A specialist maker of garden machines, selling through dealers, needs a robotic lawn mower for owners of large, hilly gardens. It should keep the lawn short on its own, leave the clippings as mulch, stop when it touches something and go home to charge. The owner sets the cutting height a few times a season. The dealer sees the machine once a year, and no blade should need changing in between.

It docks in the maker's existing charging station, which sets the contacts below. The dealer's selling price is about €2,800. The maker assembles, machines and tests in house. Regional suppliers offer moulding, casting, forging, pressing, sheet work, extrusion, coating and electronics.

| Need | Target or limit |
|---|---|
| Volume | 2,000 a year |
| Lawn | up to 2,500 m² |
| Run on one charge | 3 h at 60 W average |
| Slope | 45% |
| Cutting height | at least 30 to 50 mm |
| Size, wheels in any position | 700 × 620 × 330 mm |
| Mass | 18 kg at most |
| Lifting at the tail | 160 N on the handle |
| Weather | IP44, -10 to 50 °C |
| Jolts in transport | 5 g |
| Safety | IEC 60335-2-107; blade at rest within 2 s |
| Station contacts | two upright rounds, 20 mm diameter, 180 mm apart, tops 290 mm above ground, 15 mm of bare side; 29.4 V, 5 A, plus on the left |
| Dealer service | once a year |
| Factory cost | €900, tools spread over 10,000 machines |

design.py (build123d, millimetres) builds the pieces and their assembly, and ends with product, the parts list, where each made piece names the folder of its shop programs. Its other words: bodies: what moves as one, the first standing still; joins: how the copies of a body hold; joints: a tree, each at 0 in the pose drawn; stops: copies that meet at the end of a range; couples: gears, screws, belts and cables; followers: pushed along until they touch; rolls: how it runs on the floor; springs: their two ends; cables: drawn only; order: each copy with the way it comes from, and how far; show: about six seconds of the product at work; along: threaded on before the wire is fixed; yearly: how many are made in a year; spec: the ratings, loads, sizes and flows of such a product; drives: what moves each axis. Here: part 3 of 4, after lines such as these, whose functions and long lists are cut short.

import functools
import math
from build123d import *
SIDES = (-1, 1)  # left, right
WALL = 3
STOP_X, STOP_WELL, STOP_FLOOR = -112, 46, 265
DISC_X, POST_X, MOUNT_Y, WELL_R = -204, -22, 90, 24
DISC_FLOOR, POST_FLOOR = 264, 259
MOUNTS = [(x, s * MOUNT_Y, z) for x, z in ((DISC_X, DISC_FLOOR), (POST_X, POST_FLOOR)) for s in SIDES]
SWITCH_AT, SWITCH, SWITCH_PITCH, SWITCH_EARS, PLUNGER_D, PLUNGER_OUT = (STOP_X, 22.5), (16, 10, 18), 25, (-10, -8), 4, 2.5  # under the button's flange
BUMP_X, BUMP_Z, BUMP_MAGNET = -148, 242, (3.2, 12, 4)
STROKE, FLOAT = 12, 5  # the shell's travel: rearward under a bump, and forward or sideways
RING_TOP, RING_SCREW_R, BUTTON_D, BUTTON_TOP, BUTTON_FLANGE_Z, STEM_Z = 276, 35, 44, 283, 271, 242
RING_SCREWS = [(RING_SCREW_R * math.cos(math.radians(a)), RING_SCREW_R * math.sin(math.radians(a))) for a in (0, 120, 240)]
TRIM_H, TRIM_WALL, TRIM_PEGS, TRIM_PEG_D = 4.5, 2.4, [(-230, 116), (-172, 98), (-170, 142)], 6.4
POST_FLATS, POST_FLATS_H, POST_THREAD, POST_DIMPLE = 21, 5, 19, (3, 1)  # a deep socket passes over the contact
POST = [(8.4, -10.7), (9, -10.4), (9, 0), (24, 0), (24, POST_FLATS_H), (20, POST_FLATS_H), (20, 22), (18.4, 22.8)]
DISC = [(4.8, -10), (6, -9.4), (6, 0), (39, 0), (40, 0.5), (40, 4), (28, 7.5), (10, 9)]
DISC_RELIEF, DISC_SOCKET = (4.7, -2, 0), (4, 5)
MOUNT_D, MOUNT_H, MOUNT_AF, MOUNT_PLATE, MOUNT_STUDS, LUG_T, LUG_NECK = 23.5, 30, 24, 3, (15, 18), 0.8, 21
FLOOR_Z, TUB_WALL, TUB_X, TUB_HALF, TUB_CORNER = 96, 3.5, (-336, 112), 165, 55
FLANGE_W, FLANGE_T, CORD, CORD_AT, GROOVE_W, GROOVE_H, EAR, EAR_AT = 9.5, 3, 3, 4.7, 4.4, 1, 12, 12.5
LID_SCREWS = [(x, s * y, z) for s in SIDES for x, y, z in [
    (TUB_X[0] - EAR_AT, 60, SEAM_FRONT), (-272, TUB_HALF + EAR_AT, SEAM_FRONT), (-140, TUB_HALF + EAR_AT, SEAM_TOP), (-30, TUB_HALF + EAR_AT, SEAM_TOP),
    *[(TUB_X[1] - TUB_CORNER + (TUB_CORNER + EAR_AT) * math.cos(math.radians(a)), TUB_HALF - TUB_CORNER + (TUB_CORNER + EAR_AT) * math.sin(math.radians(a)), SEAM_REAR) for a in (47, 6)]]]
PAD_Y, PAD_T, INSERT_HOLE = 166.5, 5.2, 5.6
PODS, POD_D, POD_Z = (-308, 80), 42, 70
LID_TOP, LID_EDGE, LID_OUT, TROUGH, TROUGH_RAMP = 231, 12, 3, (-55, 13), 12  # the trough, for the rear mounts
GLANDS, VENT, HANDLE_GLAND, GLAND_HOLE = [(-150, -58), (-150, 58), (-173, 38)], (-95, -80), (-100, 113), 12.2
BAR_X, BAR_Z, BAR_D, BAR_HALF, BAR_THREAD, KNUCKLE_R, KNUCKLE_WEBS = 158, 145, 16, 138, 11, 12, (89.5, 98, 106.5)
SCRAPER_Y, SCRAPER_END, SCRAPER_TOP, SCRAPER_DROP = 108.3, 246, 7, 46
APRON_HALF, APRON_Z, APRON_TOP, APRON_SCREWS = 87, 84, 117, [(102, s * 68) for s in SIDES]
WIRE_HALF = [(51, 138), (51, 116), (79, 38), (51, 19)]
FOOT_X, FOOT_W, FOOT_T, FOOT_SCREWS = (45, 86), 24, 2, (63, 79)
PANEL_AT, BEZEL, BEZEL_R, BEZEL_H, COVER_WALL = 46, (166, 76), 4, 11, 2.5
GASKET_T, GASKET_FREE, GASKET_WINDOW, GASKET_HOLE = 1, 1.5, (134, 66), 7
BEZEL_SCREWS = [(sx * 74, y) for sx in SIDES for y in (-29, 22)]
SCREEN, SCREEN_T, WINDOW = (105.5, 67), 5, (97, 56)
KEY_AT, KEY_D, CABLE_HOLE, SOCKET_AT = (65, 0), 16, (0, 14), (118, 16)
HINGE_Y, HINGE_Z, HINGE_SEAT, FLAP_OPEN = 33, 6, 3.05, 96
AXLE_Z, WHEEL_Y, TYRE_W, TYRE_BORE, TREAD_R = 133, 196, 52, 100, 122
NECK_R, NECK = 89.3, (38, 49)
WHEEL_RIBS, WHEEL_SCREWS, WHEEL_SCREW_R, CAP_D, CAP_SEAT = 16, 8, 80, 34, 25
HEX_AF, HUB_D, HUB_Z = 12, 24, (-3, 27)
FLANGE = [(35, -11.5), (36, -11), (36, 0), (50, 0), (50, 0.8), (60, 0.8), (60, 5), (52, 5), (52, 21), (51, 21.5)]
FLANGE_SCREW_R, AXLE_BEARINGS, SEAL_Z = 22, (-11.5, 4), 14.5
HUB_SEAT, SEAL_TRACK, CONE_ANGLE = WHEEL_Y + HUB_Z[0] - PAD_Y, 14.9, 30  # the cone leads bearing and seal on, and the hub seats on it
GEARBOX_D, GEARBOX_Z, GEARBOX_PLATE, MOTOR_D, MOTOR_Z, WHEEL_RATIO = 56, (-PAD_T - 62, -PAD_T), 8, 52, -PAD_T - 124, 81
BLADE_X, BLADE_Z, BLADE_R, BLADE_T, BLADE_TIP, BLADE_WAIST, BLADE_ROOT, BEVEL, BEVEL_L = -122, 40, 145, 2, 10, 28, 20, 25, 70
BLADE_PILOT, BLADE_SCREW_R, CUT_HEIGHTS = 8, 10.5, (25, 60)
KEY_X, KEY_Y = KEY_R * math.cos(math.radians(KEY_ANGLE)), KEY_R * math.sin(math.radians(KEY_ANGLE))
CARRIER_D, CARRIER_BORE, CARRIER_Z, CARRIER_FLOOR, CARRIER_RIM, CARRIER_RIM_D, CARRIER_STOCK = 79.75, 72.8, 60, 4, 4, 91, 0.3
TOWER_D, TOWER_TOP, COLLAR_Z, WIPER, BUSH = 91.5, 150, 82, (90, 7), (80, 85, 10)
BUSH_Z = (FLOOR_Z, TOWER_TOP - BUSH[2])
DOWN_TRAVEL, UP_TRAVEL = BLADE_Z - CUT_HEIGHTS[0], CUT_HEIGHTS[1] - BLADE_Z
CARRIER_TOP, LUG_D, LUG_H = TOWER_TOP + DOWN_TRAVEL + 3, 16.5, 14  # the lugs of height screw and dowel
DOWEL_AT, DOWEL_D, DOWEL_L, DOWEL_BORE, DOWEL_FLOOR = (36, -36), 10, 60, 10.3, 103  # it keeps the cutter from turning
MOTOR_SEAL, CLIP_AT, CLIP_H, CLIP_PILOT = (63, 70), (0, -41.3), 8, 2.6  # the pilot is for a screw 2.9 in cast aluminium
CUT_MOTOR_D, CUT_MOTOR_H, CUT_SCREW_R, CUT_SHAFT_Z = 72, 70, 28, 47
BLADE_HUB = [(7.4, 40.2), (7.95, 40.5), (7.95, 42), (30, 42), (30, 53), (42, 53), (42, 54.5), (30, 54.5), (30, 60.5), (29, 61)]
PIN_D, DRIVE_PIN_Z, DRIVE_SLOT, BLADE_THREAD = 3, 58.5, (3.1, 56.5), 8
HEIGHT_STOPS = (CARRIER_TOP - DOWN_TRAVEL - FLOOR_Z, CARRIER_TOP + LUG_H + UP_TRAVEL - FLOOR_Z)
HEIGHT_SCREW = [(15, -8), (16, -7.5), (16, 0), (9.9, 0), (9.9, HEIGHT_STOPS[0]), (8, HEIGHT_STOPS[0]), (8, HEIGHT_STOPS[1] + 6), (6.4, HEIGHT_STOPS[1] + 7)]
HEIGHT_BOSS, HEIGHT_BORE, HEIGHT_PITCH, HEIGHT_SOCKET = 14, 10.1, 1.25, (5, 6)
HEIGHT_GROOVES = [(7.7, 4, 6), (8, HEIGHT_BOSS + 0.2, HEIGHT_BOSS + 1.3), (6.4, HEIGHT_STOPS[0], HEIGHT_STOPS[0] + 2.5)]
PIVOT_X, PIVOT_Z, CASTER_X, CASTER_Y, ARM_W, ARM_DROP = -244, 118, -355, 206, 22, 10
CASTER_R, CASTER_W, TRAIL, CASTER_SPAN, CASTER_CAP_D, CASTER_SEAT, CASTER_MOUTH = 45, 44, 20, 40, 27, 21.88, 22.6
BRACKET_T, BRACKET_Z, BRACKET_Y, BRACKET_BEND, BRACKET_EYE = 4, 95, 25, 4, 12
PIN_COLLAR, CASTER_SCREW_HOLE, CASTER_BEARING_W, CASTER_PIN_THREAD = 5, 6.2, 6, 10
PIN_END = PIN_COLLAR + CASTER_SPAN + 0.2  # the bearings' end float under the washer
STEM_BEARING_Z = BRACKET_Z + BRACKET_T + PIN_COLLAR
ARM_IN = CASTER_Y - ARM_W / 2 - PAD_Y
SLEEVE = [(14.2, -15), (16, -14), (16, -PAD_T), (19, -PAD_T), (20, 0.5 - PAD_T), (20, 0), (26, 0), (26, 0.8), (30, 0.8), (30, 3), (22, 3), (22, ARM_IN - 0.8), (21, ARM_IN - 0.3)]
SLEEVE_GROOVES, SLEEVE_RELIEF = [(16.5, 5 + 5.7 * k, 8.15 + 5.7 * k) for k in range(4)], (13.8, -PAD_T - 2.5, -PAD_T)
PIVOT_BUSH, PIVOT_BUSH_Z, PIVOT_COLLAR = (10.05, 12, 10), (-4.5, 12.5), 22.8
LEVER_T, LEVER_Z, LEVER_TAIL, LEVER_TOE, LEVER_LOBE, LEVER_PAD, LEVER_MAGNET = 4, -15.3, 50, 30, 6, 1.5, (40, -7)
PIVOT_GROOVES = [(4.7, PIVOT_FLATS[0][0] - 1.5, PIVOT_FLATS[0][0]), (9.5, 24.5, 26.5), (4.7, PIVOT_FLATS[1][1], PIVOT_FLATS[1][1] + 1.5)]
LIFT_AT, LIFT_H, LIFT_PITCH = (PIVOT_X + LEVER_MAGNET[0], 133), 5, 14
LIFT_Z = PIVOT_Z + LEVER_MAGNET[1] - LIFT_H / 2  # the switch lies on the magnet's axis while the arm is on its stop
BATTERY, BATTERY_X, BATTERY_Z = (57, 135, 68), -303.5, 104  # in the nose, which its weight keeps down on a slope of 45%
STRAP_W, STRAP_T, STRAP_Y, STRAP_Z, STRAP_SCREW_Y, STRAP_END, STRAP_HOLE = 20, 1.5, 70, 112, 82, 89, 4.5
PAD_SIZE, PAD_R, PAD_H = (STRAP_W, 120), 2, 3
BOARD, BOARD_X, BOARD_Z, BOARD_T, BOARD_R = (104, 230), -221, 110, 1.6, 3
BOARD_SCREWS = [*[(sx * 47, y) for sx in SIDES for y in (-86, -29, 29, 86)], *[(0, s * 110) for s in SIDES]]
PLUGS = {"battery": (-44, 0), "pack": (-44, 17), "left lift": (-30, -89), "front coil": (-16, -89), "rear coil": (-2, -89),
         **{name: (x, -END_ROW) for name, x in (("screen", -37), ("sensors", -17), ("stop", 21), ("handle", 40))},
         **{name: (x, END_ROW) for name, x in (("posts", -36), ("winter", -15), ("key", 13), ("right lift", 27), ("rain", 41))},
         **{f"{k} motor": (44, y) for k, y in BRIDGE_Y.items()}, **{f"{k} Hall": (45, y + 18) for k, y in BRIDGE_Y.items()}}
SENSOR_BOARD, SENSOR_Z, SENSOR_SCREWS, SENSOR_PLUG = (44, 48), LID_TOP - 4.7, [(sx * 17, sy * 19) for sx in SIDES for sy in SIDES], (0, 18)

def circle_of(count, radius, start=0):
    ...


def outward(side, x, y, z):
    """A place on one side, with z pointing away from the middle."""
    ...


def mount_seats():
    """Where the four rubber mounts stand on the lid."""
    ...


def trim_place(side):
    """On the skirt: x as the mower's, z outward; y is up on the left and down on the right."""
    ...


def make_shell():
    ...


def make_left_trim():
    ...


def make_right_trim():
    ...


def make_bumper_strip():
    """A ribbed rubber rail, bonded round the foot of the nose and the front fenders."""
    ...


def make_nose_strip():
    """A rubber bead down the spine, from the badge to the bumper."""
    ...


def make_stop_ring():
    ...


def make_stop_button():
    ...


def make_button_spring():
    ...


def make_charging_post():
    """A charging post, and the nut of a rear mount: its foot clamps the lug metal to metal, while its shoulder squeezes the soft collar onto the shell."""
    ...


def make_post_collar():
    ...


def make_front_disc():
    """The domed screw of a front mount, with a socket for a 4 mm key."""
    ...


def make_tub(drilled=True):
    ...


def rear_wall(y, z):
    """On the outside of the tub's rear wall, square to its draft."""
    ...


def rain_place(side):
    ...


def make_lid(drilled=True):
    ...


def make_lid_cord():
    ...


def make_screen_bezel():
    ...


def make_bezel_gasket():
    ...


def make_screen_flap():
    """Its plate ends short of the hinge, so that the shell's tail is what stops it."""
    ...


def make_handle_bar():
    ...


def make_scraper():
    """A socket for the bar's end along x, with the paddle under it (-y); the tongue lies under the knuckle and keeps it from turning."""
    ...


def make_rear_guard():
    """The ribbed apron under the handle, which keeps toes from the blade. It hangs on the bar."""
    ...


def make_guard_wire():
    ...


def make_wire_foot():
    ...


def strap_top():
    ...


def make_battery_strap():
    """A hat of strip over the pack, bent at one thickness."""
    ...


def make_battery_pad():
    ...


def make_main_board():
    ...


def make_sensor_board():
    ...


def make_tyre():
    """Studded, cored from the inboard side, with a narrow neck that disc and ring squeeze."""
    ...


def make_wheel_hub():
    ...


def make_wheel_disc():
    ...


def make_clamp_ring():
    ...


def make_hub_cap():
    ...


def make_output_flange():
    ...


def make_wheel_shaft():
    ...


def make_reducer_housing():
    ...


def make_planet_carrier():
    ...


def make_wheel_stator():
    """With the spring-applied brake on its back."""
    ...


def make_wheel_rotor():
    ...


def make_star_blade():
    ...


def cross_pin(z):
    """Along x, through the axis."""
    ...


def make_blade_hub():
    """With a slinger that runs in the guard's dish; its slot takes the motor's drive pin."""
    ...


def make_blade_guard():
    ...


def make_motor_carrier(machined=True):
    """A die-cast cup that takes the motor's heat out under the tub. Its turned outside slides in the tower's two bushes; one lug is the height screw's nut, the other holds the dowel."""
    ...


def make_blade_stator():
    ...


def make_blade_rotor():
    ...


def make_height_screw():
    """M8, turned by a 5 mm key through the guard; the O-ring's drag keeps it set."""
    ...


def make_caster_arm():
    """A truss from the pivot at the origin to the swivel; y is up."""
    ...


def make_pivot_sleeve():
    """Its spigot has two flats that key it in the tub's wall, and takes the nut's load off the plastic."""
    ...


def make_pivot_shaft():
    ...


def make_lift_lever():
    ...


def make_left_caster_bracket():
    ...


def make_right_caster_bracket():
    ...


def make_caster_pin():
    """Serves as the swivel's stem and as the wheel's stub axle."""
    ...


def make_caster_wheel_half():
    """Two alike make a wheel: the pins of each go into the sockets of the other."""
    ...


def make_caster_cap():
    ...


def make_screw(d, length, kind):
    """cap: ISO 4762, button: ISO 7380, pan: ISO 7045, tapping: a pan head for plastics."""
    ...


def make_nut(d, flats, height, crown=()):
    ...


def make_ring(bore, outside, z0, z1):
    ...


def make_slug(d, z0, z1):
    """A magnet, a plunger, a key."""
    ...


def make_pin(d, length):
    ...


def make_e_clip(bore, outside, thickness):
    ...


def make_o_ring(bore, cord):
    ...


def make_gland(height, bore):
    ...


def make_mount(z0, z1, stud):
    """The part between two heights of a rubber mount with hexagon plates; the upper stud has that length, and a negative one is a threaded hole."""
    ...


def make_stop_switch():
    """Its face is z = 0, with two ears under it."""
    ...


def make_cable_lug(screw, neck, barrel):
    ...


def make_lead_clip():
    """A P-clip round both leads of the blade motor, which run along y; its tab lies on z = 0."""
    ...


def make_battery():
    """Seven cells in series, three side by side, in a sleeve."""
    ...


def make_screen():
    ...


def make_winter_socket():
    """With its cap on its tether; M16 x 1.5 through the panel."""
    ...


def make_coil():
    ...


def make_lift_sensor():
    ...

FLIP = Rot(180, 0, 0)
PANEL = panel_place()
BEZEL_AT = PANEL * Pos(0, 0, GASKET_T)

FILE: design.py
CUTTER, STOP = Pos(BLADE_X, 0, 0), Pos(STOP_X, 0, 0)
CLIP = CUTTER * Location((*CLIP_AT, CARRIER_TOP + CARRIER_RIM + CLIP_H), (0, 0, 180))
HEIGHT_AT = Pos(BLADE_X + KEY_X, KEY_Y, FLOOR_Z)
SENSORS_AT, SWITCH_PLACE = Pos(BUMP_X, 0, SENSOR_Z) * FLIP, Pos(*SWITCH_AT, STOP_FLOOR - WALL)
GLAND_PLACES = [*[Pos(*p, LID_TOP) for p in GLANDS], rear_wall(*HANDLE_GLAND)]
BAR_ENDS = [outward(s, BAR_X, BAR_HALF + 3.5 + LUG_T * (s < 0), BAR_Z) for s in SIDES]  # the left screw also holds the touch sensor's lug
DRIVES = [outward(s, 0, PAD_Y, AXLE_Z) for s in SIDES]
WHEELS = [outward(s, 0, WHEEL_Y, AXLE_Z) for s in SIDES]
PIVOTS = [outward(s, PIVOT_X, PAD_Y, PIVOT_Z) for s in SIDES]
LEVERS = [Location((PIVOT_X, s * (PAD_Y + LEVER_Z - LEVER_T / 2) + LEVER_T / 2, PIVOT_Z), (90, 0, 0)) for s in SIDES]
SWIVELS = [Pos(CASTER_X, s * CASTER_Y, 0) for s in SIDES]
PINS = [at * Pos(0, 0, BRACKET_Z + BRACKET_T) for at in SWIVELS] + [Location((CASTER_X + TRAIL, s * (CASTER_Y + BRACKET_Y), CASTER_R), (90 * s, 0, 0)) for s in SIDES]
LIFTS = [Location((LIFT_AT[0], s * LIFT_AT[1], LIFT_Z), (0, 0, 90 - 90 * s)) for s in SIDES]
TRIM_SEATS = [trim_place(s) * Pos(x, -s * z, -WALL) * FLIP for s in SIDES for x, z in TRIM_PEGS]
SCRAPERS = [Plane((BAR_X, s * SCRAPER_Y, BAR_Z), x_dir=(0, s, 0), z_dir=(s, 0, 0)).location for s in SIDES]

if __name__ == "__main__":
    small, large = make_screw(2.9, 9.5, "tapping"), make_screw(3.5, 9.5, "tapping")
    m4, washer = make_screw(4, 12, "button"), make_ring(6.4, 12, 0, 1.6)
    m6, thin_nut, lock_nut = make_screw(6, 12, "button"), make_nut(16, 24, 8), make_nut(6, 10, 5.2, [(9.4, 5.3), (8, 7)])

    def copies(piece, places):
        return [place * piece for place in places]

    assembly = Compound(children=[
        Location() * make_tub(),  # Tub-1
        Location() * make_lid(),  # Lid-1
        Location() * make_lid_cord(),  # Lid seal-1
        *copies(make_ring(4, INSERT_HOLE + 0.2, -8, 0), [Pos(p) for p in LID_SCREWS]),  # Lid insert
        *copies(make_screw(4, 10, "cap"), [Pos(x, y, z + FLANGE_T) for x, y, z in LID_SCREWS]),  # Lid screw
        *copies(make_coil(), [Pos(x, 0, POD_Z + WALL) for x in PODS]),  # Boundary coil
        *copies(make_cable_lug(3, 6, 3), [rain_place(s) * Location((0, 0, -TUB_WALL - LUG_T), (0, 0, -90 * s)) for s in SIDES]),  # Electrode lug
        *copies(make_screw(3, 25, "pan"), [rain_place(s) * Pos(0, 0, -TUB_WALL - LUG_T) * FLIP for s in SIDES]),  # Rain electrode
        *copies(make_nut(3, 5.5, 2.4), [rain_place(s) for s in SIDES]),  # Electrode nut
        Pos(BOARD_X, 0, BOARD_Z) * make_main_board(),  # Main board-1
        *copies(small, [Pos(BOARD_X + x, y, BOARD_Z + BOARD_T) for x, y in BOARD_SCREWS]),  # Board screw
        *copies(make_lift_sensor(), LIFTS),  # Lift sensor
        *copies(small, [at * Pos(k * LIFT_PITCH / 2, 0, 3) for at in LIFTS for k in SIDES]),  # Lift sensor screw
        Pos(BATTERY_X, 0, BATTERY_Z) * make_battery(),  # Battery-1
        Pos(BATTERY_X, 0, strap_top() - PAD_H) * make_battery_pad(),  # Battery pad-1
        Pos(BATTERY_X, 0, 0) * make_battery_strap(),  # Battery strap-1
        *copies(large, [Pos(BATTERY_X, s * STRAP_SCREW_Y, STRAP_Z + STRAP_T) for s in SIDES]),  # Strap screw
        SENSORS_AT * make_sensor_board(),  # Sensor board-1
        *copies(small, [SENSORS_AT * Pos(*p, BOARD_T) for p in SENSOR_SCREWS]),  # Sensor board screw
        *copies(make_gland(22, 3.2), GLAND_PLACES),  # Cable gland
        Pos(*VENT, LID_TOP) * make_gland(10, 0),  # Vent-1
        *copies(make_nut(12, 17, 5), [*[Pos(*p, LID_TOP - WALL) * FLIP for p in (*GLANDS, VENT)], GLAND_PLACES[-1] * Pos(0, 0, -TUB_WALL) * FLIP]),  # Gland nut
        BEZEL_AT * Pos(0, 0, -(GASKET_T + GASKET_FREE) / 2) * make_bezel_gasket(),  # Bezel gasket-1
        BEZEL_AT * make_screen_bezel(),  # Screen bezel-1
        BEZEL_AT * Pos(0, 0, BEZEL_H - COVER_WALL - SCREEN_T) * make_screen(),  # Touch screen-1
        BEZEL_AT * Pos(*KEY_AT, BEZEL_H) * make_slug(KEY_D, -0.8, 0),  # Power key-1
        *copies(small, [PANEL * Pos(*p, -WALL) * FLIP for p in BEZEL_SCREWS]),  # Bezel screw
        BEZEL_AT * make_screen_flap(),  # Screen flap-1
        *copies(make_pin(3, 10), [BEZEL_AT * Location((s * (BEZEL[0] / 2 + 3), HINGE_Y, HINGE_Z), (0, -90 * s, 0)) for s in SIDES]),  # Flap pin
        PANEL * Pos(SOCKET_AT) * make_winter_socket(),  # Winter socket-1
        PANEL * Pos(*SOCKET_AT, -WALL) * FLIP * thin_nut,  # Socket nut-1
        outward(1, BAR_X, 0, BAR_Z) * make_handle_bar(),  # Handle bar-1
        *copies(make_scraper(), SCRAPERS),  # Scraper
        BAR_ENDS[0] * FLIP * make_cable_lug(5, 10, 3.5),  # Handle lug-1
        *copies(make_screw(5, 12, "button"), BAR_ENDS),  # Scraper screw
        Location() * make_rear_guard(),  # Rear guard-1
        *copies(make_screw(3.5, 13, "tapping"), [Pos(*p, FLOOR_Z - WALL) * FLIP for p in APRON_SCREWS]),  # Rear guard screw
        Location() * make_guard_wire(),  # Guard wire-1
        *copies(make_wire_foot(), [Pos(0, s * WIRE_HALF[0][1], FLOOR_Z - FOOT_T) for s in SIDES]),  # Wire foot
        *copies(large, [Pos(x, s * WIRE_HALF[0][1], FLOOR_Z - FOOT_T) * FLIP for s in SIDES for x in FOOT_SCREWS]),  # Wire foot screw
        *copies(make_output_flange(), DRIVES),  # Output flange
        *copies(make_ring(FLANGE[3][0], FLANGE[5][0], -0.1, 0.9), DRIVES),  # Flange seal
        *copies(make_ring(20.5, 32, 0, 9), [at * Pos(0, 0, z) for at in DRIVES for z in AXLE_BEARINGS]),  # Axle bearing outer ring
        *copies(make_ring(15, 20.4, 0, 9), [at * Pos(0, 0, z) for at in DRIVES for z in AXLE_BEARINGS]),  # Axle bearing inner ring
        *copies(make_ring(SEAL_TRACK - 0.2, 26, 0, 7), [at * Pos(0, 0, SEAL_Z) for at in DRIVES]),  # Shaft seal
        *copies(make_wheel_shaft(), DRIVES),  # Wheel shaft
        *copies(make_reducer_housing(), DRIVES),  # Reducer housing
        *copies(make_planet_carrier(), DRIVES),  # Reducer output
        *copies(make_wheel_stator(), DRIVES),  # Wheel motor stator
        *copies(make_wheel_rotor(), DRIVES),  # Wheel motor rotor
        *copies(make_ring(4.1, 7, 0, 1), [at * Pos(*p, FLANGE[-1][1]) for at in DRIVES for p in circle_of(4, FLANGE_SCREW_R, 45)]),  # Flange washer
        *copies(make_screw(4, 35, "button"), [at * Pos(*p, FLANGE[-1][1] + 1) for at in DRIVES for p in circle_of(4, FLANGE_SCREW_R, 45)]),  # Flange screw
        *copies(make_wheel_hub(), WHEELS),  # Wheel hub
        *copies(make_wheel_disc(), WHEELS),  # Wheel disc
        *copies(make_tyre(), WHEELS),  # Tyre
        *copies(make_clamp_ring(), WHEELS),  # Clamp ring
        *copies(large, [at * Pos(*p, NECK[0] - COVER_WALL) * FLIP for at in WHEELS for p in circle_of(WHEEL_SCREWS, WHEEL_SCREW_R)]),  # Clamp ring screw
        *copies(make_ring(8.4, 21, 0, 4), [at * Pos(0, 0, HUB_Z[1]) for at in WHEELS]),  # Wheel washer
        *copies(make_screw(8, 20, "cap"), [at * Pos(0, 0, HUB_Z[1] + 4) for at in WHEELS]),  # Wheel bolt
        *copies(make_hub_cap(), [at * Pos(0, 0, TYRE_W - 1) for at in WHEELS]),  # Hub cap
        *copies(make_ring(*BUSH[:2], 0, BUSH[2]), [CUTTER * Pos(0, 0, z) for z in BUSH_Z]),  # Tower bush
        CUTTER * Pos(0, 0, COLLAR_Z) * make_ring(CARRIER_D - 1, WIPER[0], 0, WIPER[1]),  # Wiper seal-1
        CUTTER * make_motor_carrier(),  # Motor carrier-1
        CUTTER * Pos(*DOWEL_AT, CARRIER_TOP + LUG_H - DOWEL_L) * make_pin(DOWEL_D, DOWEL_L),  # Carrier dowel-1
        HEIGHT_AT * make_height_screw(),  # Height screw-1
        HEIGHT_AT * Pos(0, 0, sum(HEIGHT_GROOVES[0][1:]) / 2) * make_o_ring(7.5, 1.5),  # Height O-ring-1
        HEIGHT_AT * cross_pin(HEIGHT_STOPS[1] + PIN_D / 2) * Pos(0, 0, -7) * make_pin(PIN_D, 14),  # Height pin-1
        HEIGHT_AT * Location((0, 0, HEIGHT_GROOVES[1][1] + 0.05), (0, 0, -90)) * make_e_clip(8, 16, 1),  # Height clip-1
        CUTTER * Pos(0, 0, CARRIER_Z + CARRIER_FLOOR) * make_ring(*MOTOR_SEAL, -0.9, 0.1),  # Blade motor seal-1
        CLIP * make_lead_clip(),  # Lead clip-1
        CLIP * Pos(0, 0, 2) * small,  # Lead clip screw-1
        CUTTER * make_blade_stator(),  # Blade motor stator-1
        CUTTER * make_blade_rotor(),  # Blade motor rotor-1
        *copies(m4, [CUTTER * Pos(*p, CARRIER_Z) * FLIP for p in circle_of(4, CUT_SCREW_R)]),  # Blade motor screw
        CUTTER * make_blade_guard(),  # Blade guard-1
        *copies(m4, [CUTTER * Pos(*p, CARRIER_Z - WALL) * FLIP for p in circle_of(4, CUT_SCREW_R, 45)]),  # Guard screw
        CUTTER * make_blade_hub(),  # Blade hub-1
        CUTTER * cross_pin(DRIVE_PIN_Z) * Pos(0, 0, -10) * make_pin(PIN_D, 20),  # Drive pin-1
        CUTTER * Pos(0, 0, BLADE_HUB[0][1]) * FLIP * m4,  # Hub screw-1
        CUTTER * Pos(0, 0, BLADE_Z) * make_star_blade(),  # Star blade-1
        *copies(make_screw(4, 8, "button"), [CUTTER * Pos(*p, BLADE_Z) * FLIP for p in circle_of(4, BLADE_SCREW_R)]),  # Blade screw
        *copies(make_pivot_sleeve(), PIVOTS),  # Pivot sleeve
        *copies(make_ring(*PIVOT_BUSH[:2], 0, PIVOT_BUSH[2]), [at * Pos(0, 0, z) for at in PIVOTS for z in PIVOT_BUSH_Z]),  # Pivot bush
        *copies(make_ring(SLEEVE[6][0], SLEEVE[8][0], -0.1, 0.9), PIVOTS),  # Sleeve seal
        *copies(make_ring(16.2, 26, 0, 1), [at * Pos(0, 0, -PAD_T) * FLIP for at in PIVOTS]),  # Sleeve washer
        *copies(thin_nut, [at * Pos(0, 0, -PAD_T - 1) * FLIP for at in PIVOTS]),  # Sleeve nut
        *copies(make_pivot_shaft(), PIVOTS),  # Pivot shaft
        *copies(make_o_ring(9, 1.5), [at * Pos(0, 0, sum(PIVOT_GROOVES[1][1:]) / 2) for at in PIVOTS]),  # Pivot O-ring
        *copies(make_lift_lever(), LEVERS),  # Lift lever
        *copies(make_slug(6, 0, 6), [at * Pos(*LEVER_MAGNET, -1) for at in LEVERS]),  # Lift magnet
        *copies(washer, [at * Pos(0, 0, LEVER_Z - LEVER_T) * FLIP for at in PIVOTS]),  # Lever washer
        *copies(lock_nut, [at * Pos(0, 0, LEVER_Z - LEVER_T - 1.6) * FLIP for at in PIVOTS]),  # Lever nut
        *copies(make_caster_arm(), [Location((PIVOT_X, s * CASTER_Y, PIVOT_Z), (90, 0, 0)) for s in SIDES]),  # Caster arm
        *copies(washer, [at * Pos(0, 0, ARM_IN + ARM_W) for at in PIVOTS]),  # Arm washer
        *copies(make_nut(6, 10, 4.8, [(9.5, 7.3), (8, 10), (4.5, 11.5), (0.5, 12)]), [at * Pos(0, 0, ARM_IN + ARM_W + 1.6) for at in PIVOTS]),  # Dome nut
        SWIVELS[0] * make_left_caster_bracket(),  # Left caster bracket-1
        SWIVELS[1] * make_right_caster_bracket(),  # Right caster bracket-1
        *copies(make_caster_pin(), PINS),  # Caster pin
        *copies(m6, [at * Pos(0, 0, -BRACKET_T) * FLIP for at in PINS]),  # Caster pin screw
        *copies(make_ring(15.1, 22, 0, CASTER_BEARING_W), [at * Pos(0, 0, PIN_COLLAR + z) for at in PINS for z in (0, CASTER_SPAN - CASTER_BEARING_W)]),  # Caster bearing outer ring
        *copies(make_ring(10, 15, 0, CASTER_BEARING_W), [at * Pos(0, 0, PIN_COLLAR + z) for at in PINS for z in (0, CASTER_SPAN - CASTER_BEARING_W)]),  # Caster bearing inner ring
        *copies(make_ring(10.2, 14, CASTER_BEARING_W, CASTER_SPAN - CASTER_BEARING_W), [at * Pos(0, 0, PIN_COLLAR) for at in PINS]),  # Bearing spacer
        *copies(washer, [at * Pos(0, 0, PIN_END) for at in PINS]),  # Caster washer
        *copies(make_screw(6, 10, "button"), [at * Pos(0, 0, PIN_END + 1.6) for at in PINS]),  # Caster end screw
        *copies(make_caster_wheel_half(), [at * Pos(0, 0, PIN_COLLAR + CASTER_SPAN / 2) * turn for at in PINS[2:] for turn in (Rot(0, 0, 90) * FLIP, Location())]),  # Caster wheel half
        *copies(make_caster_cap(), [at * Pos(0, 0, PIN_COLLAR + CASTER_SPAN + 3) for at in PINS]),  # Caster cap
        *copies(make_mount(-MOUNT_STUDS[0], MOUNT_H / 2, -8), [Pos(p) for p in mount_seats()[:2]]),  # Front mount foot
        *copies(make_mount(MOUNT_H / 2, MOUNT_H, -8), [Pos(p) for p in mount_seats()[:2]]),  # Front mount head
        *copies(make_mount(-MOUNT_STUDS[0], MOUNT_H / 2, MOUNT_STUDS[1]), [Pos(p) for p in mount_seats()[2:]]),  # Rear mount foot
        *copies(make_mount(MOUNT_H / 2, MOUNT_H + MOUNT_STUDS[1], MOUNT_STUDS[1]), [Pos(p) for p in mount_seats()[2:]]),  # Rear mount head
        *copies(make_ring(6.1, 19, 0, 2), [Pos(x, y, z - WALL) * FLIP for x, y, z in mount_seats()]),  # Mount washer
        *copies(lock_nut, [Pos(x, y, z - WALL - 2) * FLIP for x, y, z in mount_seats()]),  # Mount nut
        *copies(make_cable_lug(6, LUG_NECK, 5), [Location((x, y, z + MOUNT_H), (0, 0, math.copysign(90, y))) for x, y, z in mount_seats()[2:]]),  # Cable lug
        Location() * make_shell(),  # Shell-1
        trim_place(-1) * make_left_trim(),  # Left trim-1
        trim_place(1) * make_right_trim(),  # Right trim-1
        *copies(make_ring(3.2, 9, 0, 0.8), TRIM_SEATS),  # Trim washer
        *copies(make_screw(2.9, 6.5, "tapping"), [at * Pos(0, 0, 0.8) for at in TRIM_SEATS]),  # Trim screw
        Location() * make_bumper_strip(),  # Bumper strip-1
        Location() * make_nose_strip(),  # Nose strip-1

        Pos(BUMP_X, 0, BUMP_Z) * FLIP * make_ring(*BUMP_MAGNET[:2], 0, BUMP_MAGNET[2]),  # Bump magnet-1
        Pos(BUMP_X, 0, BUMP_Z - BUMP_MAGNET[2]) * FLIP * make_screw(2.9, 13, "tapping"),  # Magnet screw-1
        STOP * make_stop_ring(),  # Stop ring-1
        *copies(small, [STOP * Pos(*p, STOP_FLOOR - WALL) * FLIP for p in RING_SCREWS]),  # Stop ring screw
        STOP * make_stop_button(),  # Stop button-1
        STOP * Pos(0, 0, STOP_FLOOR) * make_button_spring(),  # Button spring-1
        SWITCH_PLACE * make_stop_switch(),  # Stop switch-1
        SWITCH_PLACE * make_slug(PLUNGER_D, -8, WALL + PLUNGER_OUT),  # Stop plunger-1
        *copies(small, [SWITCH_PLACE * Pos(s * SWITCH_PITCH / 2, 0, SWITCH_EARS[0]) * FLIP for s in SIDES]),  # Switch screw
        *copies(make_front_disc(), [Pos(p) for p in MOUNTS[:2]]),  # Front disc
        *copies(make_post_collar(), [Pos(p) for p in MOUNTS[2:]]),  # Post collar
        *copies(make_charging_post(), [Pos(x, y, z - WALL + LUG_T - POST[0][1]) for x, y, z in MOUNTS[2:]]),  # Charging post
    ])


# ---------------------------------------------------------------- Product
def made(name, material, finish, **more):
    return {name: {"folder": name.lower().replace(" ", "_"), "material": material, "finish": finish, **more}}


def bought(what, *names, **more):
    return {name: {"bought": what, **more} for name in names}


def thread(male, d, pitch, z0, z1, x=0, y=0):
    return {"male": male, "d": d, "pitch": pitch, "from": [x, y, z0], "to": [x, y, z1]}


def of(name, *numbers):
    return [f"{name}-{k}" for k in numbers]


def run(name, count, side=0):
    """The copies of a piece, count to a side."""
    return of(name, *range(side * count + 1, side * count + count + 1))


def put(names, way=(0, 0, 1), travel=40):
    return {"put": [names] if isinstance(names, str) else names, "from": list(way), "travel": travel}


def group(name, steps, way=(0, 0, 1), travel=150):
    return [{"group": name, "steps": steps}, put(f"@{name}", way, travel)]


def rings(name, k):
    return [f"{name} bearing outer ring-{k}", f"{name} bearing inner ring-{k}"]


UP, DOWN, REAR = (0, 0, 1), (0, 0, -1), (1, 0, 0)
PANEL_OUT = tuple(Plane(PANEL).z_dir)
WALL_OUT = tuple(Plane(rear_wall(0, FLOOR_Z)).z_dir)
PANEL_IN, WALL_IN = (tuple(-v for v in way) for way in (PANEL_OUT, WALL_OUT))
BLACK, GREY, RED, RUBBER, BRIGHT = "#1b1b1d plastic", "#3c3d40 plastic", "#d3122e plastic", "#232325 rubber", "stainless steel"
GEARMOTOR = "brushless planetary gearbox motor 25.9 V 30 W 2900 rpm 81:1 with Hall encoder and spring-applied brake 0.1 N m, 24 V 5 W"
BLADE_MOTOR = "brushless motor 25.9 V 130 W 3500 rpm with Hall encoder, thermistor, two sealed bearings and a cross-drilled shaft"
FRONT_MOUNT, REAR_MOUNT = (f"anti-vibration mount 24 x 30 with hexagon plates, 40 Shore A, {ends}" for ends in ("M6 stud and M6 thread", "two M6 studs"))
STOP_SWITCH = "flange-mount plunger switch IP67, two positive-break NC contacts 30 V 0.1 A, with a sealed plug"
CUT_FACE = CARRIER_Z + CARRIER_FLOOR
# Threads are locked by a nylon patch, as liquid kinds craze ASA; the upper studs and threads of the rubber mounts have one too.
PIECES = {
    **made("Shell", "ASA", RED), **made("Left trim", "ASA", GREY), **made("Right trim", "ASA", GREY), **made("Bumper strip", "rubber EPDM", "#33383f rubber"), **made("Nose strip", "rubber EPDM", RUBBER),
    **made("Stop ring", "ASA", GREY), **made("Stop button", "ASA", RED), **made("Button spring", "stainless steel 304", BRIGHT), **made("Post collar", "TPE", BLACK),
    **made("Charging post", "stainless steel 303", BRIGHT, threads=[thread(False, 6, 1, POST[0][1], POST[0][1] + POST_THREAD)]),
    **made("Front disc", "stainless steel 303", BRIGHT, threads=[thread(True, 6, 1, DISC[0][1], DISC_RELIEF[1])]),
    **made("Tub", "ASA", BLACK), **made("Lid", "ASA", BLACK), **made("Screen bezel", "ASA", BLACK), **made("Screen flap", "ASA", BLACK), **made("Bezel gasket", "foam", "black foam"),
    **made("Handle bar", "aluminium 6061-T6", "aluminium"), **made("Scraper", "PA6-GF30", BLACK), **made("Rear guard", "ASA", BLACK),
    **made("Guard wire", "stainless steel 304", BRIGHT), **made("Wire foot", "stainless steel 304", BRIGHT),
    **made("Battery strap", "aluminium 5052-H32", "aluminium"), **made("Battery pad", "foam", "black foam"), **made("Main board", "FR4", "green"), **made("Sensor board", "FR4", "green"),
    **made("Output flange", "aluminium 6061-T6", "aluminium"), **made("Wheel shaft", "stainless steel 303", BRIGHT), **made("Wheel hub", "stainless steel 303", BRIGHT),
    **made("Wheel disc", "PA6-GF30", "#0f0f10 plastic"), **made("Clamp ring", "PA6-GF30", BLACK), **made("Tyre", "rubber NR", "#2a2a2d rubber"), **made("Hub cap", "TPE", BLACK),
    **made("Motor carrier", "aluminium A380", "aluminium", threads=[thread(False, 8, HEIGHT_PITCH, CARRIER_TOP, CARRIER_TOP + LUG_H, KEY_X, KEY_Y)]),
    **made("Blade guard", "PP-GF30", BLACK), **made("Blade hub", "aluminium 6061-T6", "aluminium"), **made("Star blade", "stainless steel 420", BRIGHT),
    **made("Height screw", "stainless steel 303", BRIGHT, threads=[thread(True, 8, HEIGHT_PITCH, HEIGHT_GROOVES[2][2], HEIGHT_SCREW[-1][1])]),
    **made("Caster arm", "PA6-GF30", BLACK), **made("Pivot sleeve", "aluminium 6061-T6", "#1b1b1d anodised", threads=[thread(True, 16, 1.5, SLEEVE[0][1], SLEEVE_RELIEF[1])]),
    **made("Pivot shaft", "stainless steel 420", BRIGHT), **made("Lift lever", "stainless steel 420", BRIGHT), **made("Left caster bracket", "stainless steel 304", BRIGHT),
    **made("Right caster bracket", "stainless steel 304", BRIGHT), **made("Caster pin", "stainless steel 420", BRIGHT), **made("Caster wheel half", "ASA", "#3a3836 plastic"), **made("Caster cap", "TPE", BLACK),
    **bought(GEARMOTOR, "Reducer housing", finish="steel", grams=420, threads=[thread(False, 4, 0.7, GEARBOX_Z[1], GEARBOX_Z[1] - 10, *p) for p in circle_of(4, FLANGE_SCREW_R, 45)]),
    **bought(GEARMOTOR, "Reducer output", finish="steel", grams=340), **bought(GEARMOTOR, "Wheel motor stator", finish="black paint", grams=550), **bought(GEARMOTOR, "Wheel motor rotor", finish="steel", grams=160),
    **bought(BLADE_MOTOR, "Blade motor stator", finish="aluminium", grams=900, threads=[thread(False, 4, 0.7, CUT_FACE, CUT_FACE + 10, *p) for p in circle_of(8, CUT_SCREW_R)]),
    **bought(BLADE_MOTOR, "Blade motor rotor", finish="steel", grams=350, threads=[thread(False, 4, 0.7, CUT_SHAFT_Z, CUT_SHAFT_Z + 8)]),
    **bought("lithium-ion battery pack 25.9 V 7.5 Ah, 7S3P 18650, with protection board and thermistor", "Battery", finish="#2456a6 plastic", grams=1150),
    **bought("4.3 inch colour touch screen module 5 V 1 W, serial", "Touch screen", finish="#20243c plastic", material="glass", grams=75),
    **bought("self-adhesive membrane key 16 mm with flat tail", "Power key", finish=GREY, material="PET", grams=1),
    **bought("sealed charging socket 30 V 5 A, M16 x 1.5, with cap", "Winter socket", finish="#2a5fc4 plastic", material="PA6", grams=14, threads=[thread(True, 16, 1.5, 0, -15)]),
    **bought("ferrite pick-up coil 100 mH", "Boundary coil", finish="copper", grams=40), **bought("flange-mount Hall switch 5 V, on at 25 mT and off at 20, three leads", "Lift sensor", finish=BLACK, material="PA6", grams=5),
    **bought(FRONT_MOUNT, "Front mount foot", finish=RUBBER, grams=22, threads=[thread(True, 6, 1, 0, -MOUNT_STUDS[0])]), **bought(FRONT_MOUNT, "Front mount head", finish=RUBBER, grams=20, threads=[thread(False, 6, 1, MOUNT_H, MOUNT_H - 8)]),
    **bought(REAR_MOUNT, "Rear mount foot", finish=RUBBER, grams=22, threads=[thread(True, 6, 1, 0, -MOUNT_STUDS[0])]), **bought(REAR_MOUNT, "Rear mount head", finish=RUBBER, grams=23, threads=[thread(True, 6, 1, MOUNT_H, MOUNT_H + MOUNT_STUDS[1])]),
    **bought(STOP_SWITCH, "Stop switch", finish=BLACK, material="PA6", grams=8), **bought(STOP_SWITCH, "Stop plunger", finish=GREY, material="acetal (POM)", grams=0.3),
    **bought("plain bush 80 x 85 x 10, acetal", "Tower bush", finish="#e6e2d3 plastic", material="acetal (POM)"), **bought("plain bush 10 x 12 x 10, acetal", "Pivot bush", finish="#e6e2d3 plastic", material="acetal (POM)"),
    **bought("plastic-coated ring magnet 12 x 3.2 x 4, NdFeB", "Bump magnet", finish=BLACK, grams=3), **bought("spring pin ISO 8752 3 x 14", "Height pin", finish=BRIGHT, material="stainless spring steel 301"),
    **bought("bonded sealing washer M6 x 19", "Mount washer", finish=BRIGHT, material="stainless steel 304"), **bought("crimp ring terminal M5, 0.5 mm2", "Handle lug", finish="tin", material="copper"),
    **bought("heat-set insert M4 x 8 for a 5.6 hole", "Lid insert", finish="brass", material="brass C360", threads=[thread(False, 4, 0.7, 0, -8)]),
    **bought("crimp ring terminal M6, 1.5 mm2", "Cable lug", finish="tin", material="copper", grams=2), **bought("GLAND M12", "Cable gland"),
    **bought("membrane vent M12 x 1.5", "Vent", finish=BLACK, material="PA6", grams=3, threads=[thread(True, 12, 1.5, 0, -8)]),
    **bought("endless sponge cord 3 mm, EPDM", "Lid seal", finish=RUBBER, material="foam", grams=8), **bought("flat seal 50 x 60 x 1", "Flange seal", finish=RUBBER, material="rubber NBR", grams=1),
    **bought("radial shaft seal 15 x 26 x 7", "Shaft seal", finish=RUBBER, material="rubber NBR", grams=4), **bought("wiper seal 80 x 90 x 7", "Wiper seal", finish=RUBBER, material="rubber NBR", grams=9),
    **bought("flat seal 26 x 30 x 1", "Sleeve seal", finish=RUBBER, material="rubber NBR"), **bought("shim washer 16 x 26 x 1", "Sleeve washer", finish=BRIGHT, material="stainless steel 304"),
    **bought("flat seal 63 x 70 x 1", "Blade motor seal", finish=RUBBER, material="rubber NBR"), **bought("P-clip 9.5 mm", "Lead clip", finish=BLACK, material="PA6"),
    **bought("bonded sealing washer M4", "Flange washer", finish=BRIGHT, material="stainless steel 304"), **bought("crimp ring terminal M3, 0.5 mm2", "Electrode lug", finish="tin", material="copper"),
    **bought("spacer tube 10.2 x 14 x 28", "Bearing spacer", finish="aluminium", material="aluminium 6061-T6"),
    **bought("ORING 7.5x1.5", "Height O-ring"), **bought("ORING 9x1.5", "Pivot O-ring"), **bought("BEARING 6002 2RS", "Axle bearing outer ring", "Axle bearing inner ring", finish="steel", material="bearing steel 100Cr6"),
    **bought("BEARING 6900 2RS", "Caster bearing outer ring", "Caster bearing inner ring", finish="steel", material="bearing steel 100Cr6"), **bought("MAGNET 6x6", "Lift magnet"),
    **bought("TAPPING 2.9x9.5", "Board screw", "Lift sensor screw", "Sensor board screw", "Bezel screw", "Stop ring screw", "Lead clip screw"), **bought("TAPPING 2.9x6.5", "Trim screw"),
    **bought("TAPPING 2.9x9.5", "Switch screw", finish=BRIGHT), **bought("TAPPING 2.9x13", "Magnet screw", finish=BRIGHT),
    **bought("TAPPING 3.5x9.5", "Strap screw", "Wire foot screw", "Clamp ring screw", finish=BRIGHT), **bought("TAPPING 3.5x13", "Rear guard screw", finish=BRIGHT),
    **bought("ISO4762 M4x10", "Lid screw", finish=BRIGHT), **bought("ISO4762 M8x20 with nylon patch", "Wheel bolt", finish=BRIGHT), **bought("ISO7045 M3x25", "Rain electrode", finish=BRIGHT),
    **bought("ISO7380 M4x8 with nylon patch", "Blade screw", finish=BRIGHT), **bought("ISO7380 M4x12 with nylon patch", "Blade motor screw", "Guard screw", "Hub screw", finish=BRIGHT), **bought("ISO7380 M4x35 with nylon patch", "Flange screw", finish=BRIGHT),
    **bought("ISO7380 M5x12 with nylon patch", "Scraper screw", finish=BRIGHT), **bought("ISO7380 M6x12 with nylon patch", "Caster pin screw", finish=BRIGHT), **bought("ISO7380 M6x10 with nylon patch", "Caster end screw", finish=BRIGHT),
    **bought("ISO2338 3x10", "Flap pin", finish=BRIGHT), **bought("spring pin ISO 8752 3 x 20", "Drive pin", finish=BRIGHT, material="stainless spring steel 301"), **bought("ISO2338 10x60", "Carrier dowel"), **bought("ISO4032 M3 with nylon patch", "Electrode nut", finish=BRIGHT),
    **bought("gland lock nut M12 x 1.5", "Gland nut", finish=BLACK, material="PA6", threads=[thread(False, 12, 1.5, 0, 5)]), **bought("ISO4035 M16x1.5 with nylon patch", "Sleeve nut"), **bought("ISO4035 M16x1.5", "Socket nut"), **bought("ISO7040 M6", "Lever nut", "Mount nut"), **bought("DIN1587 M6 with nylon patch", "Dome nut", finish=BRIGHT),
    **bought("ISO7089 M6", "Lever washer", "Arm washer", "Caster washer", finish=BRIGHT), **bought("DIN6799 8", "Height clip"),
    **bought("thick washer DIN 7349 M8", "Wheel washer", finish=BRIGHT, material="stainless steel 304"), **bought("large washer DIN 9021 M3", "Trim washer", finish=BRIGHT, material="stainless steel 304"),
}
BODIES = {
    "chassis": ["Tub-1"],
    "cutter": ["Motor carrier-1", "Carrier dowel-1", "Blade motor stator-1", "Blade motor seal-1", "Lead clip-1", "Lead clip screw-1", "Blade guard-1", *run("Blade motor screw", 4), *run("Guard screw", 4)],
    "blade": ["Blade motor rotor-1", "Blade hub-1", "Drive pin-1", "Hub screw-1", "Star blade-1", *run("Blade screw", 4)],
    "height screw": ["Height screw-1", "Height O-ring-1", "Height clip-1", "Height pin-1"],
    "shell": ["Shell-1", "Left trim-1", "Right trim-1", *run("Trim washer", 6), *run("Trim screw", 6), "Bumper strip-1", "Nose strip-1", "Bump magnet-1", "Magnet screw-1", "Stop ring-1", *run("Stop ring screw", 3),
              "Button spring-1", "Stop switch-1", *run("Switch screw", 2), *run("Front disc", 2), *run("Post collar", 2), *run("Charging post", 2), *run("Cable lug", 2), *run("Front mount head", 2), *run("Rear mount head", 2)],
    "button": ["Stop button-1"],
    "plunger": ["Stop plunger-1"],
    "flap": ["Screen flap-1"],
}
JOINTS = [
    {"name": "height screw", "type": "hinge", "on": "chassis", "moves": "height screw", "at": list(HEIGHT_AT.position), "axis": UP, "range": [h * 360 / HEIGHT_PITCH for h in (-UP_TRAVEL, DOWN_TRAVEL)]},
    {"name": "cutting height", "type": "slide", "on": "chassis", "moves": "cutter", "at": [BLADE_X, 0, TOWER_TOP], "axis": UP, "range": [-DOWN_TRAVEL, UP_TRAVEL]},
    {"name": "blade", "type": "hinge", "on": "cutter", "moves": "blade", "at": [BLADE_X, 0, CUT_FACE], "axis": UP},
    # The four bonded mounts shear, 22 N a mm in all, and centre the shell again: their stroke and the drives' braking take the 2 J of a bump at full speed.
    {"name": "bump", "type": "slide", "on": "chassis", "moves": "shell", "at": [DISC_X, -MOUNT_Y, mount_seats()[0][2] + MOUNT_H / 2], "axis": REAR, "range": [-FLOAT, STROKE]},
    {"name": "stop", "type": "slide", "on": "shell", "moves": "button", "at": [STOP_X, 0, STOP_FLOOR], "axis": DOWN, "range": [0, BUTTON_FLANGE_Z - STOP_FLOOR]},
    {"name": "stop switch", "type": "slide", "on": "shell", "moves": "plunger", "at": list(SWITCH_PLACE.position), "axis": DOWN, "range": [0, PLUNGER_OUT]},
    {"name": "flap", "type": "hinge", "on": "chassis", "moves": "flap", "at": list((BEZEL_AT * Pos(0, HINGE_Y, HINGE_Z)).position), "axis": [0, -1, 0], "range": [0, FLAP_OPEN], "holds_by": "hand"},
]
STOPS = [{"joint": "cutting height", "at": -DOWN_TRAVEL, "between": ["Motor carrier-1", "Height screw-1"]}, {"joint": "cutting height", "at": UP_TRAVEL, "between": ["Motor carrier-1", "Height pin-1"]},
         *[{"joint": "bump", "at": at, "between": ["Shell-1", "Front mount foot-1"]} for at in (-FLOAT, STROKE)], {"joint": "stop", "at": 0, "between": ["Stop button-1", "Stop ring-1"]},
         {"joint": "stop", "at": BUTTON_FLANGE_Z - STOP_FLOOR, "between": ["Stop button-1", "Shell-1"]}, {"joint": "flap", "at": 0, "between": ["Screen flap-1", "Screen bezel-1"]},
         {"joint": "flap", "at": FLAP_OPEN, "between": ["Screen flap-1", "Shell-1"]}]
COUPLES = [{"follows": "cutting height", "drive": "height screw", "ratio": -HEIGHT_PITCH / 360, "between": ["Motor carrier-1", "Height screw-1"]}]
MOTORS = [{"joint": "blade", "by": ["Blade motor stator-1", "Blade motor rotor-1"], "rated": 0.35, "peak": 0.7, "speed": 3500 * 6}]
JOINS = [*[[c, "Tub-1", "press"] for c in (*run("Lid insert", len(LID_SCREWS)), *run("Tower bush", 2), "Wiper seal-1")], *[[c, "Tub-1", "glue"] for c in (*run("Boundary coil", 2), *run("Rain electrode", 2))],
         *[[c, "Screen bezel-1", "glue"] for c in ("Touch screen-1", "Power key-1", *run("Flap pin", 2))],
         ["Battery pad-1", "Battery strap-1", "glue"], ["Carrier dowel-1", "Motor carrier-1", "press"], ["Height pin-1", "Height screw-1", "press"], ["Drive pin-1", "Blade motor rotor-1", "press"],
         *[[c, "Guard wire-1", "weld"] for c in run("Wire foot", 2)],  # TIG
         *[[c, "Shell-1", "glue"] for c in ("Bumper strip-1", "Nose strip-1")]]
DRIVE_STEPS, CASTER_STEPS, WHEEL_STEPS, TAIL_STEPS, TRIM_STEPS = [], [], [], [], []
for i, (s, side) in enumerate(zip(SIDES, ("left", "right"))):
    k, out, inward = i + 1, (0, s, 0), (0, -s, 0)
    bracket, trim, halves = f"{side.capitalize()} caster bracket-1", f"{side.capitalize()} trim-1", run("Caster wheel half", 2, i)
    one = lambda *names: [f"{name}-{k}" for name in names]
    BODIES |= {
        f"{side} wheel": [*one("Wheel shaft", "Reducer output", "Wheel hub", "Wheel disc", "Tyre", "Clamp ring", "Wheel washer", "Wheel bolt", "Hub cap"), *run("Clamp ring screw", WHEEL_SCREWS, i), *run("Axle bearing inner ring", 2, i)],
        f"{side} rotor": one("Wheel motor rotor"),
        f"{side} arm": [*one("Caster arm", "Pivot shaft", "Pivot O-ring", "Lift lever", "Lift magnet", "Lever washer", "Lever nut", "Arm washer", "Dome nut", "Caster cap"), *run("Caster bearing outer ring", 2, i)],
        f"{side} swivel": [bracket, *[f"{name}-{n}" for name in ("Caster pin", "Caster pin screw", "Bearing spacer", "Caster washer", "Caster end screw") for n in (k, k + 2)], *run("Caster bearing inner ring", 2, i), *run("Caster bearing inner ring", 2, i + 2)],
        f"{side} caster": [*halves, f"Caster cap-{k + 2}", *run("Caster bearing outer ring", 2, i + 2)]}
    JOINTS += [
        {"name": f"{side} wheel", "type": "hinge", "on": "chassis", "moves": f"{side} wheel", "at": [0, s * PAD_Y, AXLE_Z], "axis": [0, -1, 0]},
        {"name": f"{side} rotor", "type": "hinge", "on": "chassis", "moves": f"{side} rotor", "at": [0, s * (PAD_Y + GEARBOX_Z[0]), AXLE_Z], "axis": [0, -1, 0]},
        # The mower's weight holds the arm on its stop. Lifted, it drops by its own weight, and its magnet moves 7 mm off the switch's axis, where the field is near nil.
        {"name": f"{side} arm", "type": "hinge", "on": "chassis", "moves": f"{side} arm", "at": [PIVOT_X, s * PAD_Y, PIVOT_Z], "axis": [0, -1, 0], "range": [0, ARM_DROP], "holds_by": "load", "lifted": True},
        {"name": f"{side} swivel", "type": "hinge", "on": f"{side} arm", "moves": f"{side} swivel", "at": [CASTER_X, s * CASTER_Y, STEM_BEARING_Z], "axis": UP},
        {"name": f"{side} caster", "type": "hinge", "on": f"{side} swivel", "moves": f"{side} caster", "at": [CASTER_X + TRAIL, s * CASTER_Y, CASTER_R], "axis": [0, -1, 0]}]
    STOPS += [{"joint": f"{side} arm", "at": at, "between": [f"Lift lever-{k}", "Tub-1"]} for at in (0, ARM_DROP)]
    COUPLES += [{"follows": f"{side} rotor", "drive": f"{side} wheel", "ratio": WHEEL_RATIO, "between": one("Wheel motor rotor", "Reducer output"), "unit": True}]
    MOTORS += [{"joint": f"{side} wheel", "by": one("Wheel motor stator", "Wheel motor rotor"), "rated": 5.8, "peak": 12, "speed": 215}]
    JOINS += [[*one("Wheel disc", "Wheel hub"), "overmould"], [*one("Hub cap", "Wheel disc"), "press"], [*one("Shaft seal", "Output flange"), "press"], [*one("Lift magnet", "Lift lever"), "glue"],
              *[[c, f"Wheel shaft-{k}", "press"] for c in run("Axle bearing inner ring", 2, i)], *[[c, f"Output flange-{k}", "press"] for c in run("Axle bearing outer ring", 2, i)],
              *[[c, f"Pivot sleeve-{k}", "press"] for c in run("Pivot bush", 2, i)],
              *[[c, f"Caster arm-{k}", "press"] for c in (*run("Caster bearing outer ring", 2, i), f"Caster cap-{k}")], [f"Caster cap-{k + 2}", halves[1], "press"],
              *[[c, half, "press"] for c, half in zip(run("Caster bearing outer ring", 2, i + 2), halves)], [*halves, "weld"]]  # ultrasonic
    # The outboard bearing is pressed in by its outer ring, the shaft with that bearing's inner ring supported, and the inboard bearing by both its rings
    DRIVE_STEPS += [
        put(one("Reducer housing", "Reducer output", "Wheel motor stator", "Wheel motor rotor"), UP, 120),
        *group(f"{side} output", [put(one("Output flange")), put(rings("Axle", 2 * k), inward), put(one("Wheel shaft"), inward, 80), put(rings("Axle", 2 * k - 1), inward),
                                  put(one("Shaft seal"), out, 50), put(one("Flange seal"), inward, 40)], out, 60),
        *[step for n in range(4 * i + 1, 4 * i + 5) for step in group(f"sealed screw {n}", [put(f"Flange screw-{n}"), put(f"Flange washer-{n}", inward)], out, 45)]]
    CASTER_STEPS += [
        *group(f"{side} sleeve", [put(one("Pivot sleeve")), *[put(c, out) for c in run("Pivot bush", 2, i)], put(one("Sleeve seal"), inward, 20)], out, 40), put(one("Sleeve washer"), inward, 20), put(one("Sleeve nut"), inward, 20),
        *group(f"{side} lever", [put(one("Lift lever")), put(one("Lift magnet"), inward, 10)], UP, 110),
        *group(f"{side} pivot", [put(one("Pivot shaft")), {"put": one("Pivot O-ring"), "in_place": "opened"}], out, 70), put(one("Lever washer"), inward, 14), put(one("Lever nut"), inward, 14),
        *group(f"{side} caster unit", [
            put(bracket), put(one("Caster pin")), put(one("Caster pin screw"), DOWN, 15), put(f"Caster pin-{k + 2}", inward), put(f"Caster pin screw-{k + 2}", out, 15),
            *group(f"{side} caster wheel", [put(halves[0]), put(halves[1], inward), put(rings("Caster", 2 * k + 3), out), put(f"Bearing spacer-{k + 2}", inward), put(rings("Caster", 2 * k + 4), inward)], inward, 60),
            put(f"Caster washer-{k + 2}", inward, 10), put(f"Caster end screw-{k + 2}", inward, 15), put(f"Caster cap-{k + 2}", inward, 10),
            *group(f"{side} arm unit", [put(one("Caster arm")), put(rings("Caster", 2 * k - 1), DOWN), put(one("Bearing spacer")), put(rings("Caster", 2 * k))], UP, 55),
            put(one("Caster washer"), UP, 10), put(one("Caster end screw"), UP, 15), put(one("Caster cap"), UP, 10)], out, 50),
        put(one("Arm washer"), out, 15), put(one("Dome nut"), out, 15)]
    WHEEL_STEPS += [
        *group(f"{side} wheel unit", [put(one("Wheel hub")), put(one("Wheel disc"), out), put(one("Tyre"), inward, 70), put(one("Clamp ring"), inward, 60), put(run("Clamp ring screw", WHEEL_SCREWS, i), inward, 50)], out, 70),
        put(one("Wheel washer"), out), put(one("Wheel bolt"), out, 50), put(one("Hub cap"), out, 15)]
    TAIL_STEPS += [put(one("Scraper"), out, 45), *[put("Handle lug-1", out, 10)] * (s < 0), put(one("Scraper screw"), out, 20)]
    normal = tuple(Plane(trim_place(s)).z_dir)
    TRIM_STEPS += [put(trim, normal, 15), *[put(run(name, 3, i), [-v for v in normal], 15) for name in ("Trim washer", "Trim screw")]]
ORDER = [
    put("Tub-1"), put(run("Lid insert", len(LID_SCREWS)), UP, 15), put(run("Boundary coil", 2), UP, 150), put(run("Electrode lug", 2), (-1, 0, 0), 10), put(run("Rain electrode", 2), WALL_IN, 30),
    put(run("Electrode nut", 2), WALL_OUT, 30), put("Cable gland-4", WALL_OUT, 15), put("Gland nut-5", WALL_IN, 15), put("Tower bush-1", DOWN, 30), put("Tower bush-2", UP, 20), put("Wiper seal-1", DOWN, 25), *DRIVE_STEPS,
    *group("cutter unit", [put("Motor carrier-1"), put("Carrier dowel-1", UP, 70), put("Blade motor seal-1", UP, 120),
                           *group("blade motor", [put(["Blade motor stator-1", "Blade motor rotor-1"]), put("Drive pin-1", REAR, 25)], UP, 140), put(run("Blade motor screw", 4), DOWN, 20), put("Lead clip-1", UP, 15), put("Lead clip screw-1", UP, 15)], UP, 180),
    *group("height screw unit", [put("Height screw-1"), {"put": ["Height O-ring-1"], "in_place": "opened"}], DOWN, 120), put("Height clip-1", (0, 1, 0), 15), put("Height pin-1", REAR, 15),
    put("Blade guard-1", DOWN), put(run("Guard screw", 4), DOWN), put("Blade hub-1", DOWN), put("Hub screw-1", DOWN, 20), *CASTER_STEPS,
    put(run("Lift sensor", 2), UP, 120), put(run("Lift sensor screw", 4), UP, 20), put("Main board-1", UP, 120), put(run("Board screw", len(BOARD_SCREWS)), UP, 20), put("Battery-1", UP, 120),
    *group("strap unit", [put("Battery strap-1"), put("Battery pad-1", DOWN, 70)], UP, 110), put(run("Strap screw", 2), UP, 20), put("Lid seal-1", UP, 100),
    *group("lid unit", [
        put("Lid-1"), *[put([f"{end} mount foot-{k}", f"{end} mount head-{k}"], UP, 20) for end in ("Front", "Rear") for k in (1, 2)], put(run("Mount washer", 4), DOWN, 15), put(run("Mount nut", 4), DOWN, 15),
        put([*run("Cable gland", 3), "Vent-1"], UP, 15), put(run("Gland nut", 4), DOWN, 15), put("Sensor board-1", DOWN, 110),
        put(run("Sensor board screw", 4), DOWN, 15), put("Winter socket-1", PANEL_OUT, 25), put("Socket nut-1", PANEL_IN, 20), put("Bezel gasket-1", PANEL_OUT, 30),
        *group("panel unit", [put("Screen bezel-1"), put("Touch screen-1", PANEL_IN, 15), put("Power key-1", PANEL_OUT, 10), put("Screen flap-1", PANEL_OUT, 20), put("Flap pin-1", (0, -1, 0), 15), put("Flap pin-2", (0, 1, 0), 15)], PANEL_OUT, 60),
        put(run("Bezel screw", 4), PANEL_IN, 15)], UP, 130),
    put(run("Lid screw", len(LID_SCREWS)), UP, 15), put("Rear guard-1", REAR, 80), put(run("Rear guard screw", 2), DOWN, 15), put("Handle bar-1", (0, 1, 0), 300), *TAIL_STEPS,
    *group("wire unit", [put("Guard wire-1"), put(run("Wire foot", 2), UP, 10)], DOWN, 50), put(run("Wire foot screw", 4), DOWN, 15), *WHEEL_STEPS, put(run("Cable lug", 2), UP, 25),
    *group("shell unit", [
        put("Shell-1"), *TRIM_STEPS, put("Bumper strip-1", (-1, 0, 0), 70), put("Nose strip-1", (-1, 0, 0.4), 30), put("Bump magnet-1", DOWN, 10), put("Magnet screw-1", DOWN, 20), put("Button spring-1", UP, 25),
        put("Stop button-1", UP, 50), put("Stop ring-1", UP, 25), put(run("Stop ring screw", 3), DOWN, 15), put(["Stop switch-1", "Stop plunger-1"], DOWN, 30), put(run("Switch screw", 2), DOWN, 20)], UP, 230),
    put(run("Front disc", 2), UP, 25), put(run("Post collar", 2), UP, 25), put(run("Charging post", 2), UP, 25), put("Star blade-1", DOWN, 30), put(run("Blade screw", 4), DOWN, 15)]


def cable(d, *points, finish="black rubber"):
    """A lead through points on the chassis, or on the body that a point names first."""
    spots = [(p[0], Vector(p[1:])) if isinstance(p[0], str) else ("chassis", Vector(p)) for p in points]
    way = lambda k: sum(((b[1] - a[1]).normalized() for a, b in zip(spots[max(k - 1, 0):k + 1], spots[max(k - 1, 0) + 1:k + 2])), Vector()).normalized()
    return {"d": d, "finish": finish, "through": [[body, list(at), list(way(k))] for k, (body, at) in enumerate(spots)]}


def plug(name, rise=22):
    """Down into a socket of the main board."""
    x, y = PLUGS[name]
    return [(BOARD_X + x, y, BOARD_Z + BOARD_T + rise), (BOARD_X + x, y, BOARD_Z + BOARD_T + 1)]


def on_panel(x, y, z):
    return tuple((PANEL * Pos(x, y, z)).position)


def lid_lead(d, name, *points, lane=0, **more):
    """From the lid to an end of the main board, by a loop along the wall that lets the lid rise 200 mm with the lead plugged in."""
    x, y = PLUGS[name]
    wall, top = math.copysign(154 - 6 * lane, y), 194
    loop = [(-215, wall - math.copysign(16, y), top), (-185, wall, top), (-130, wall, top), (-112, wall, top - 18), (-130, wall, top - 36), (BOARD_X + x + 32, wall, top - 36)]
    return cable(d, *points, *loop, *plug(name, 22), **more)


# Rails: 25.9 V, which the controller limits to 12 A, from the battery through the 15 A fuse to the nine half bridges; 5 V, 0.5 A from the step-down converter (screen, Hall sensors), which battery or charger feeds;
#   3.3 V, 0.1 A from the regulator (controller, latches, coil amplifier, tilt and touch sensors, radio); a coin cell for the clock.
# Charge: 29.4 V, 5 A from the posts (plus on the left) or the winter socket, each through its own fuse and ideal diode, then through a switch that the controller closes
#   only while the pack's thermistor reads 0 to 45 C.
# Wheel motors, 3 A peak each, and blade motor, 10 A peak: three half bridges each, a three-core lead of 1.5 mm2 and a Hall lead to the plugs on the board's rear edge;
#   the blade's has a sixth core for its thermistor, the wheels' have two more for the brakes.
# Wheel brakes: drawn in at 24 V, held open at 12 V, and dropped at standstill, with the power off and by the stop button's latch.
# Stop button: two closed contacts, by a four-core lead. Either one open, a broken lead or a controller in reset clears a latch, which takes the inputs of all bridges low
#   and their enables high: that shorts the windings and brakes. A hand on the handle (a touch sensor, by one core), or either caster dropped for 0.3 s, clears a second
#   latch that does the same for the blade. Tilt stops the blade through the controller.
# Shell: a magnet over the sensor board's linear Hall sensors, whose lead goes to the main board.
# The power key or a charger starts the converter, the controller holds it on, and it runs 4 s longer, for the brake. Key, screen, lift sensors, boundary coils and rain electrodes have a lead and a keyed plug each.
CABLES = [
    *[cable(d, (-MOTOR_D / 2, s * y, AXLE_Z), (-44, s * (y + 8), AXLE_Z + dz / 2), (-85, s * (y + 36), AXLE_Z + dz), (-150, s * (y + 30), 150 + dz), *plug(f"{side} {lead}", 24))
      for s, side in zip(SIDES, ("left", "right")) for d, lead, y, dz in ((5, "motor", 50, 0), (3.5, "Hall", 58, 8))],
    *[cable(d, ("cutter", BLADE_X + x, 0, CUT_FACE + CUT_MOTOR_H), ("cutter", BLADE_X + x, -4, CARRIER_TOP + CARRIER_RIM), *[("cutter", *(CLIP * Pos(-x, y, 6)).position) for y in (-8, 8)],
            (BLADE_X - 28, -76 + out, 190), (BLADE_X - 62, -62 + out, 184), (BLADE_X - 62, -24 + out, 174), *plug(f"blade {lead}", 40))
      for d, lead, x, out in ((6, "motor", -12.7, 0), (3.5, "Hall", -8, 12))],
    cable(6, (BATTERY_X + 19, 44, BATTERY_Z + BATTERY[2]), (BATTERY_X + 20, 40, 188), (BATTERY_X + 30, 19, 198), *plug("battery", 62), finish="red rubber"),
    cable(2, (BATTERY_X + 19, 54, BATTERY_Z + BATTERY[2]), (BATTERY_X + 21, 52, 182), (BATTERY_X + 34, 36, 186), *plug("pack", 52)),
    *[lid_lead(3, "posts", ("shell", POST_X, s * (MOUNT_Y - LUG_NECK - 6), POST_FLOOR - WALL + LUG_T - 2.5), ("shell", POST_X - 4, s * 52, 253), (-48, s * 42, 248), (-90, s * 66, 246), (x + 24, y + s * 10, 262), (x + 6, y + s * 2, 267),
               (x, y, LID_TOP + 22), (x, y, LID_TOP - 12), (x - 16, y + 4, 207), (-212, 72 + 8 * s, 204), lane=1.5 + s / 2, finish=finish) for s, (x, y), finish in zip(SIDES, GLANDS, ("red rubber", "black rubber"))],
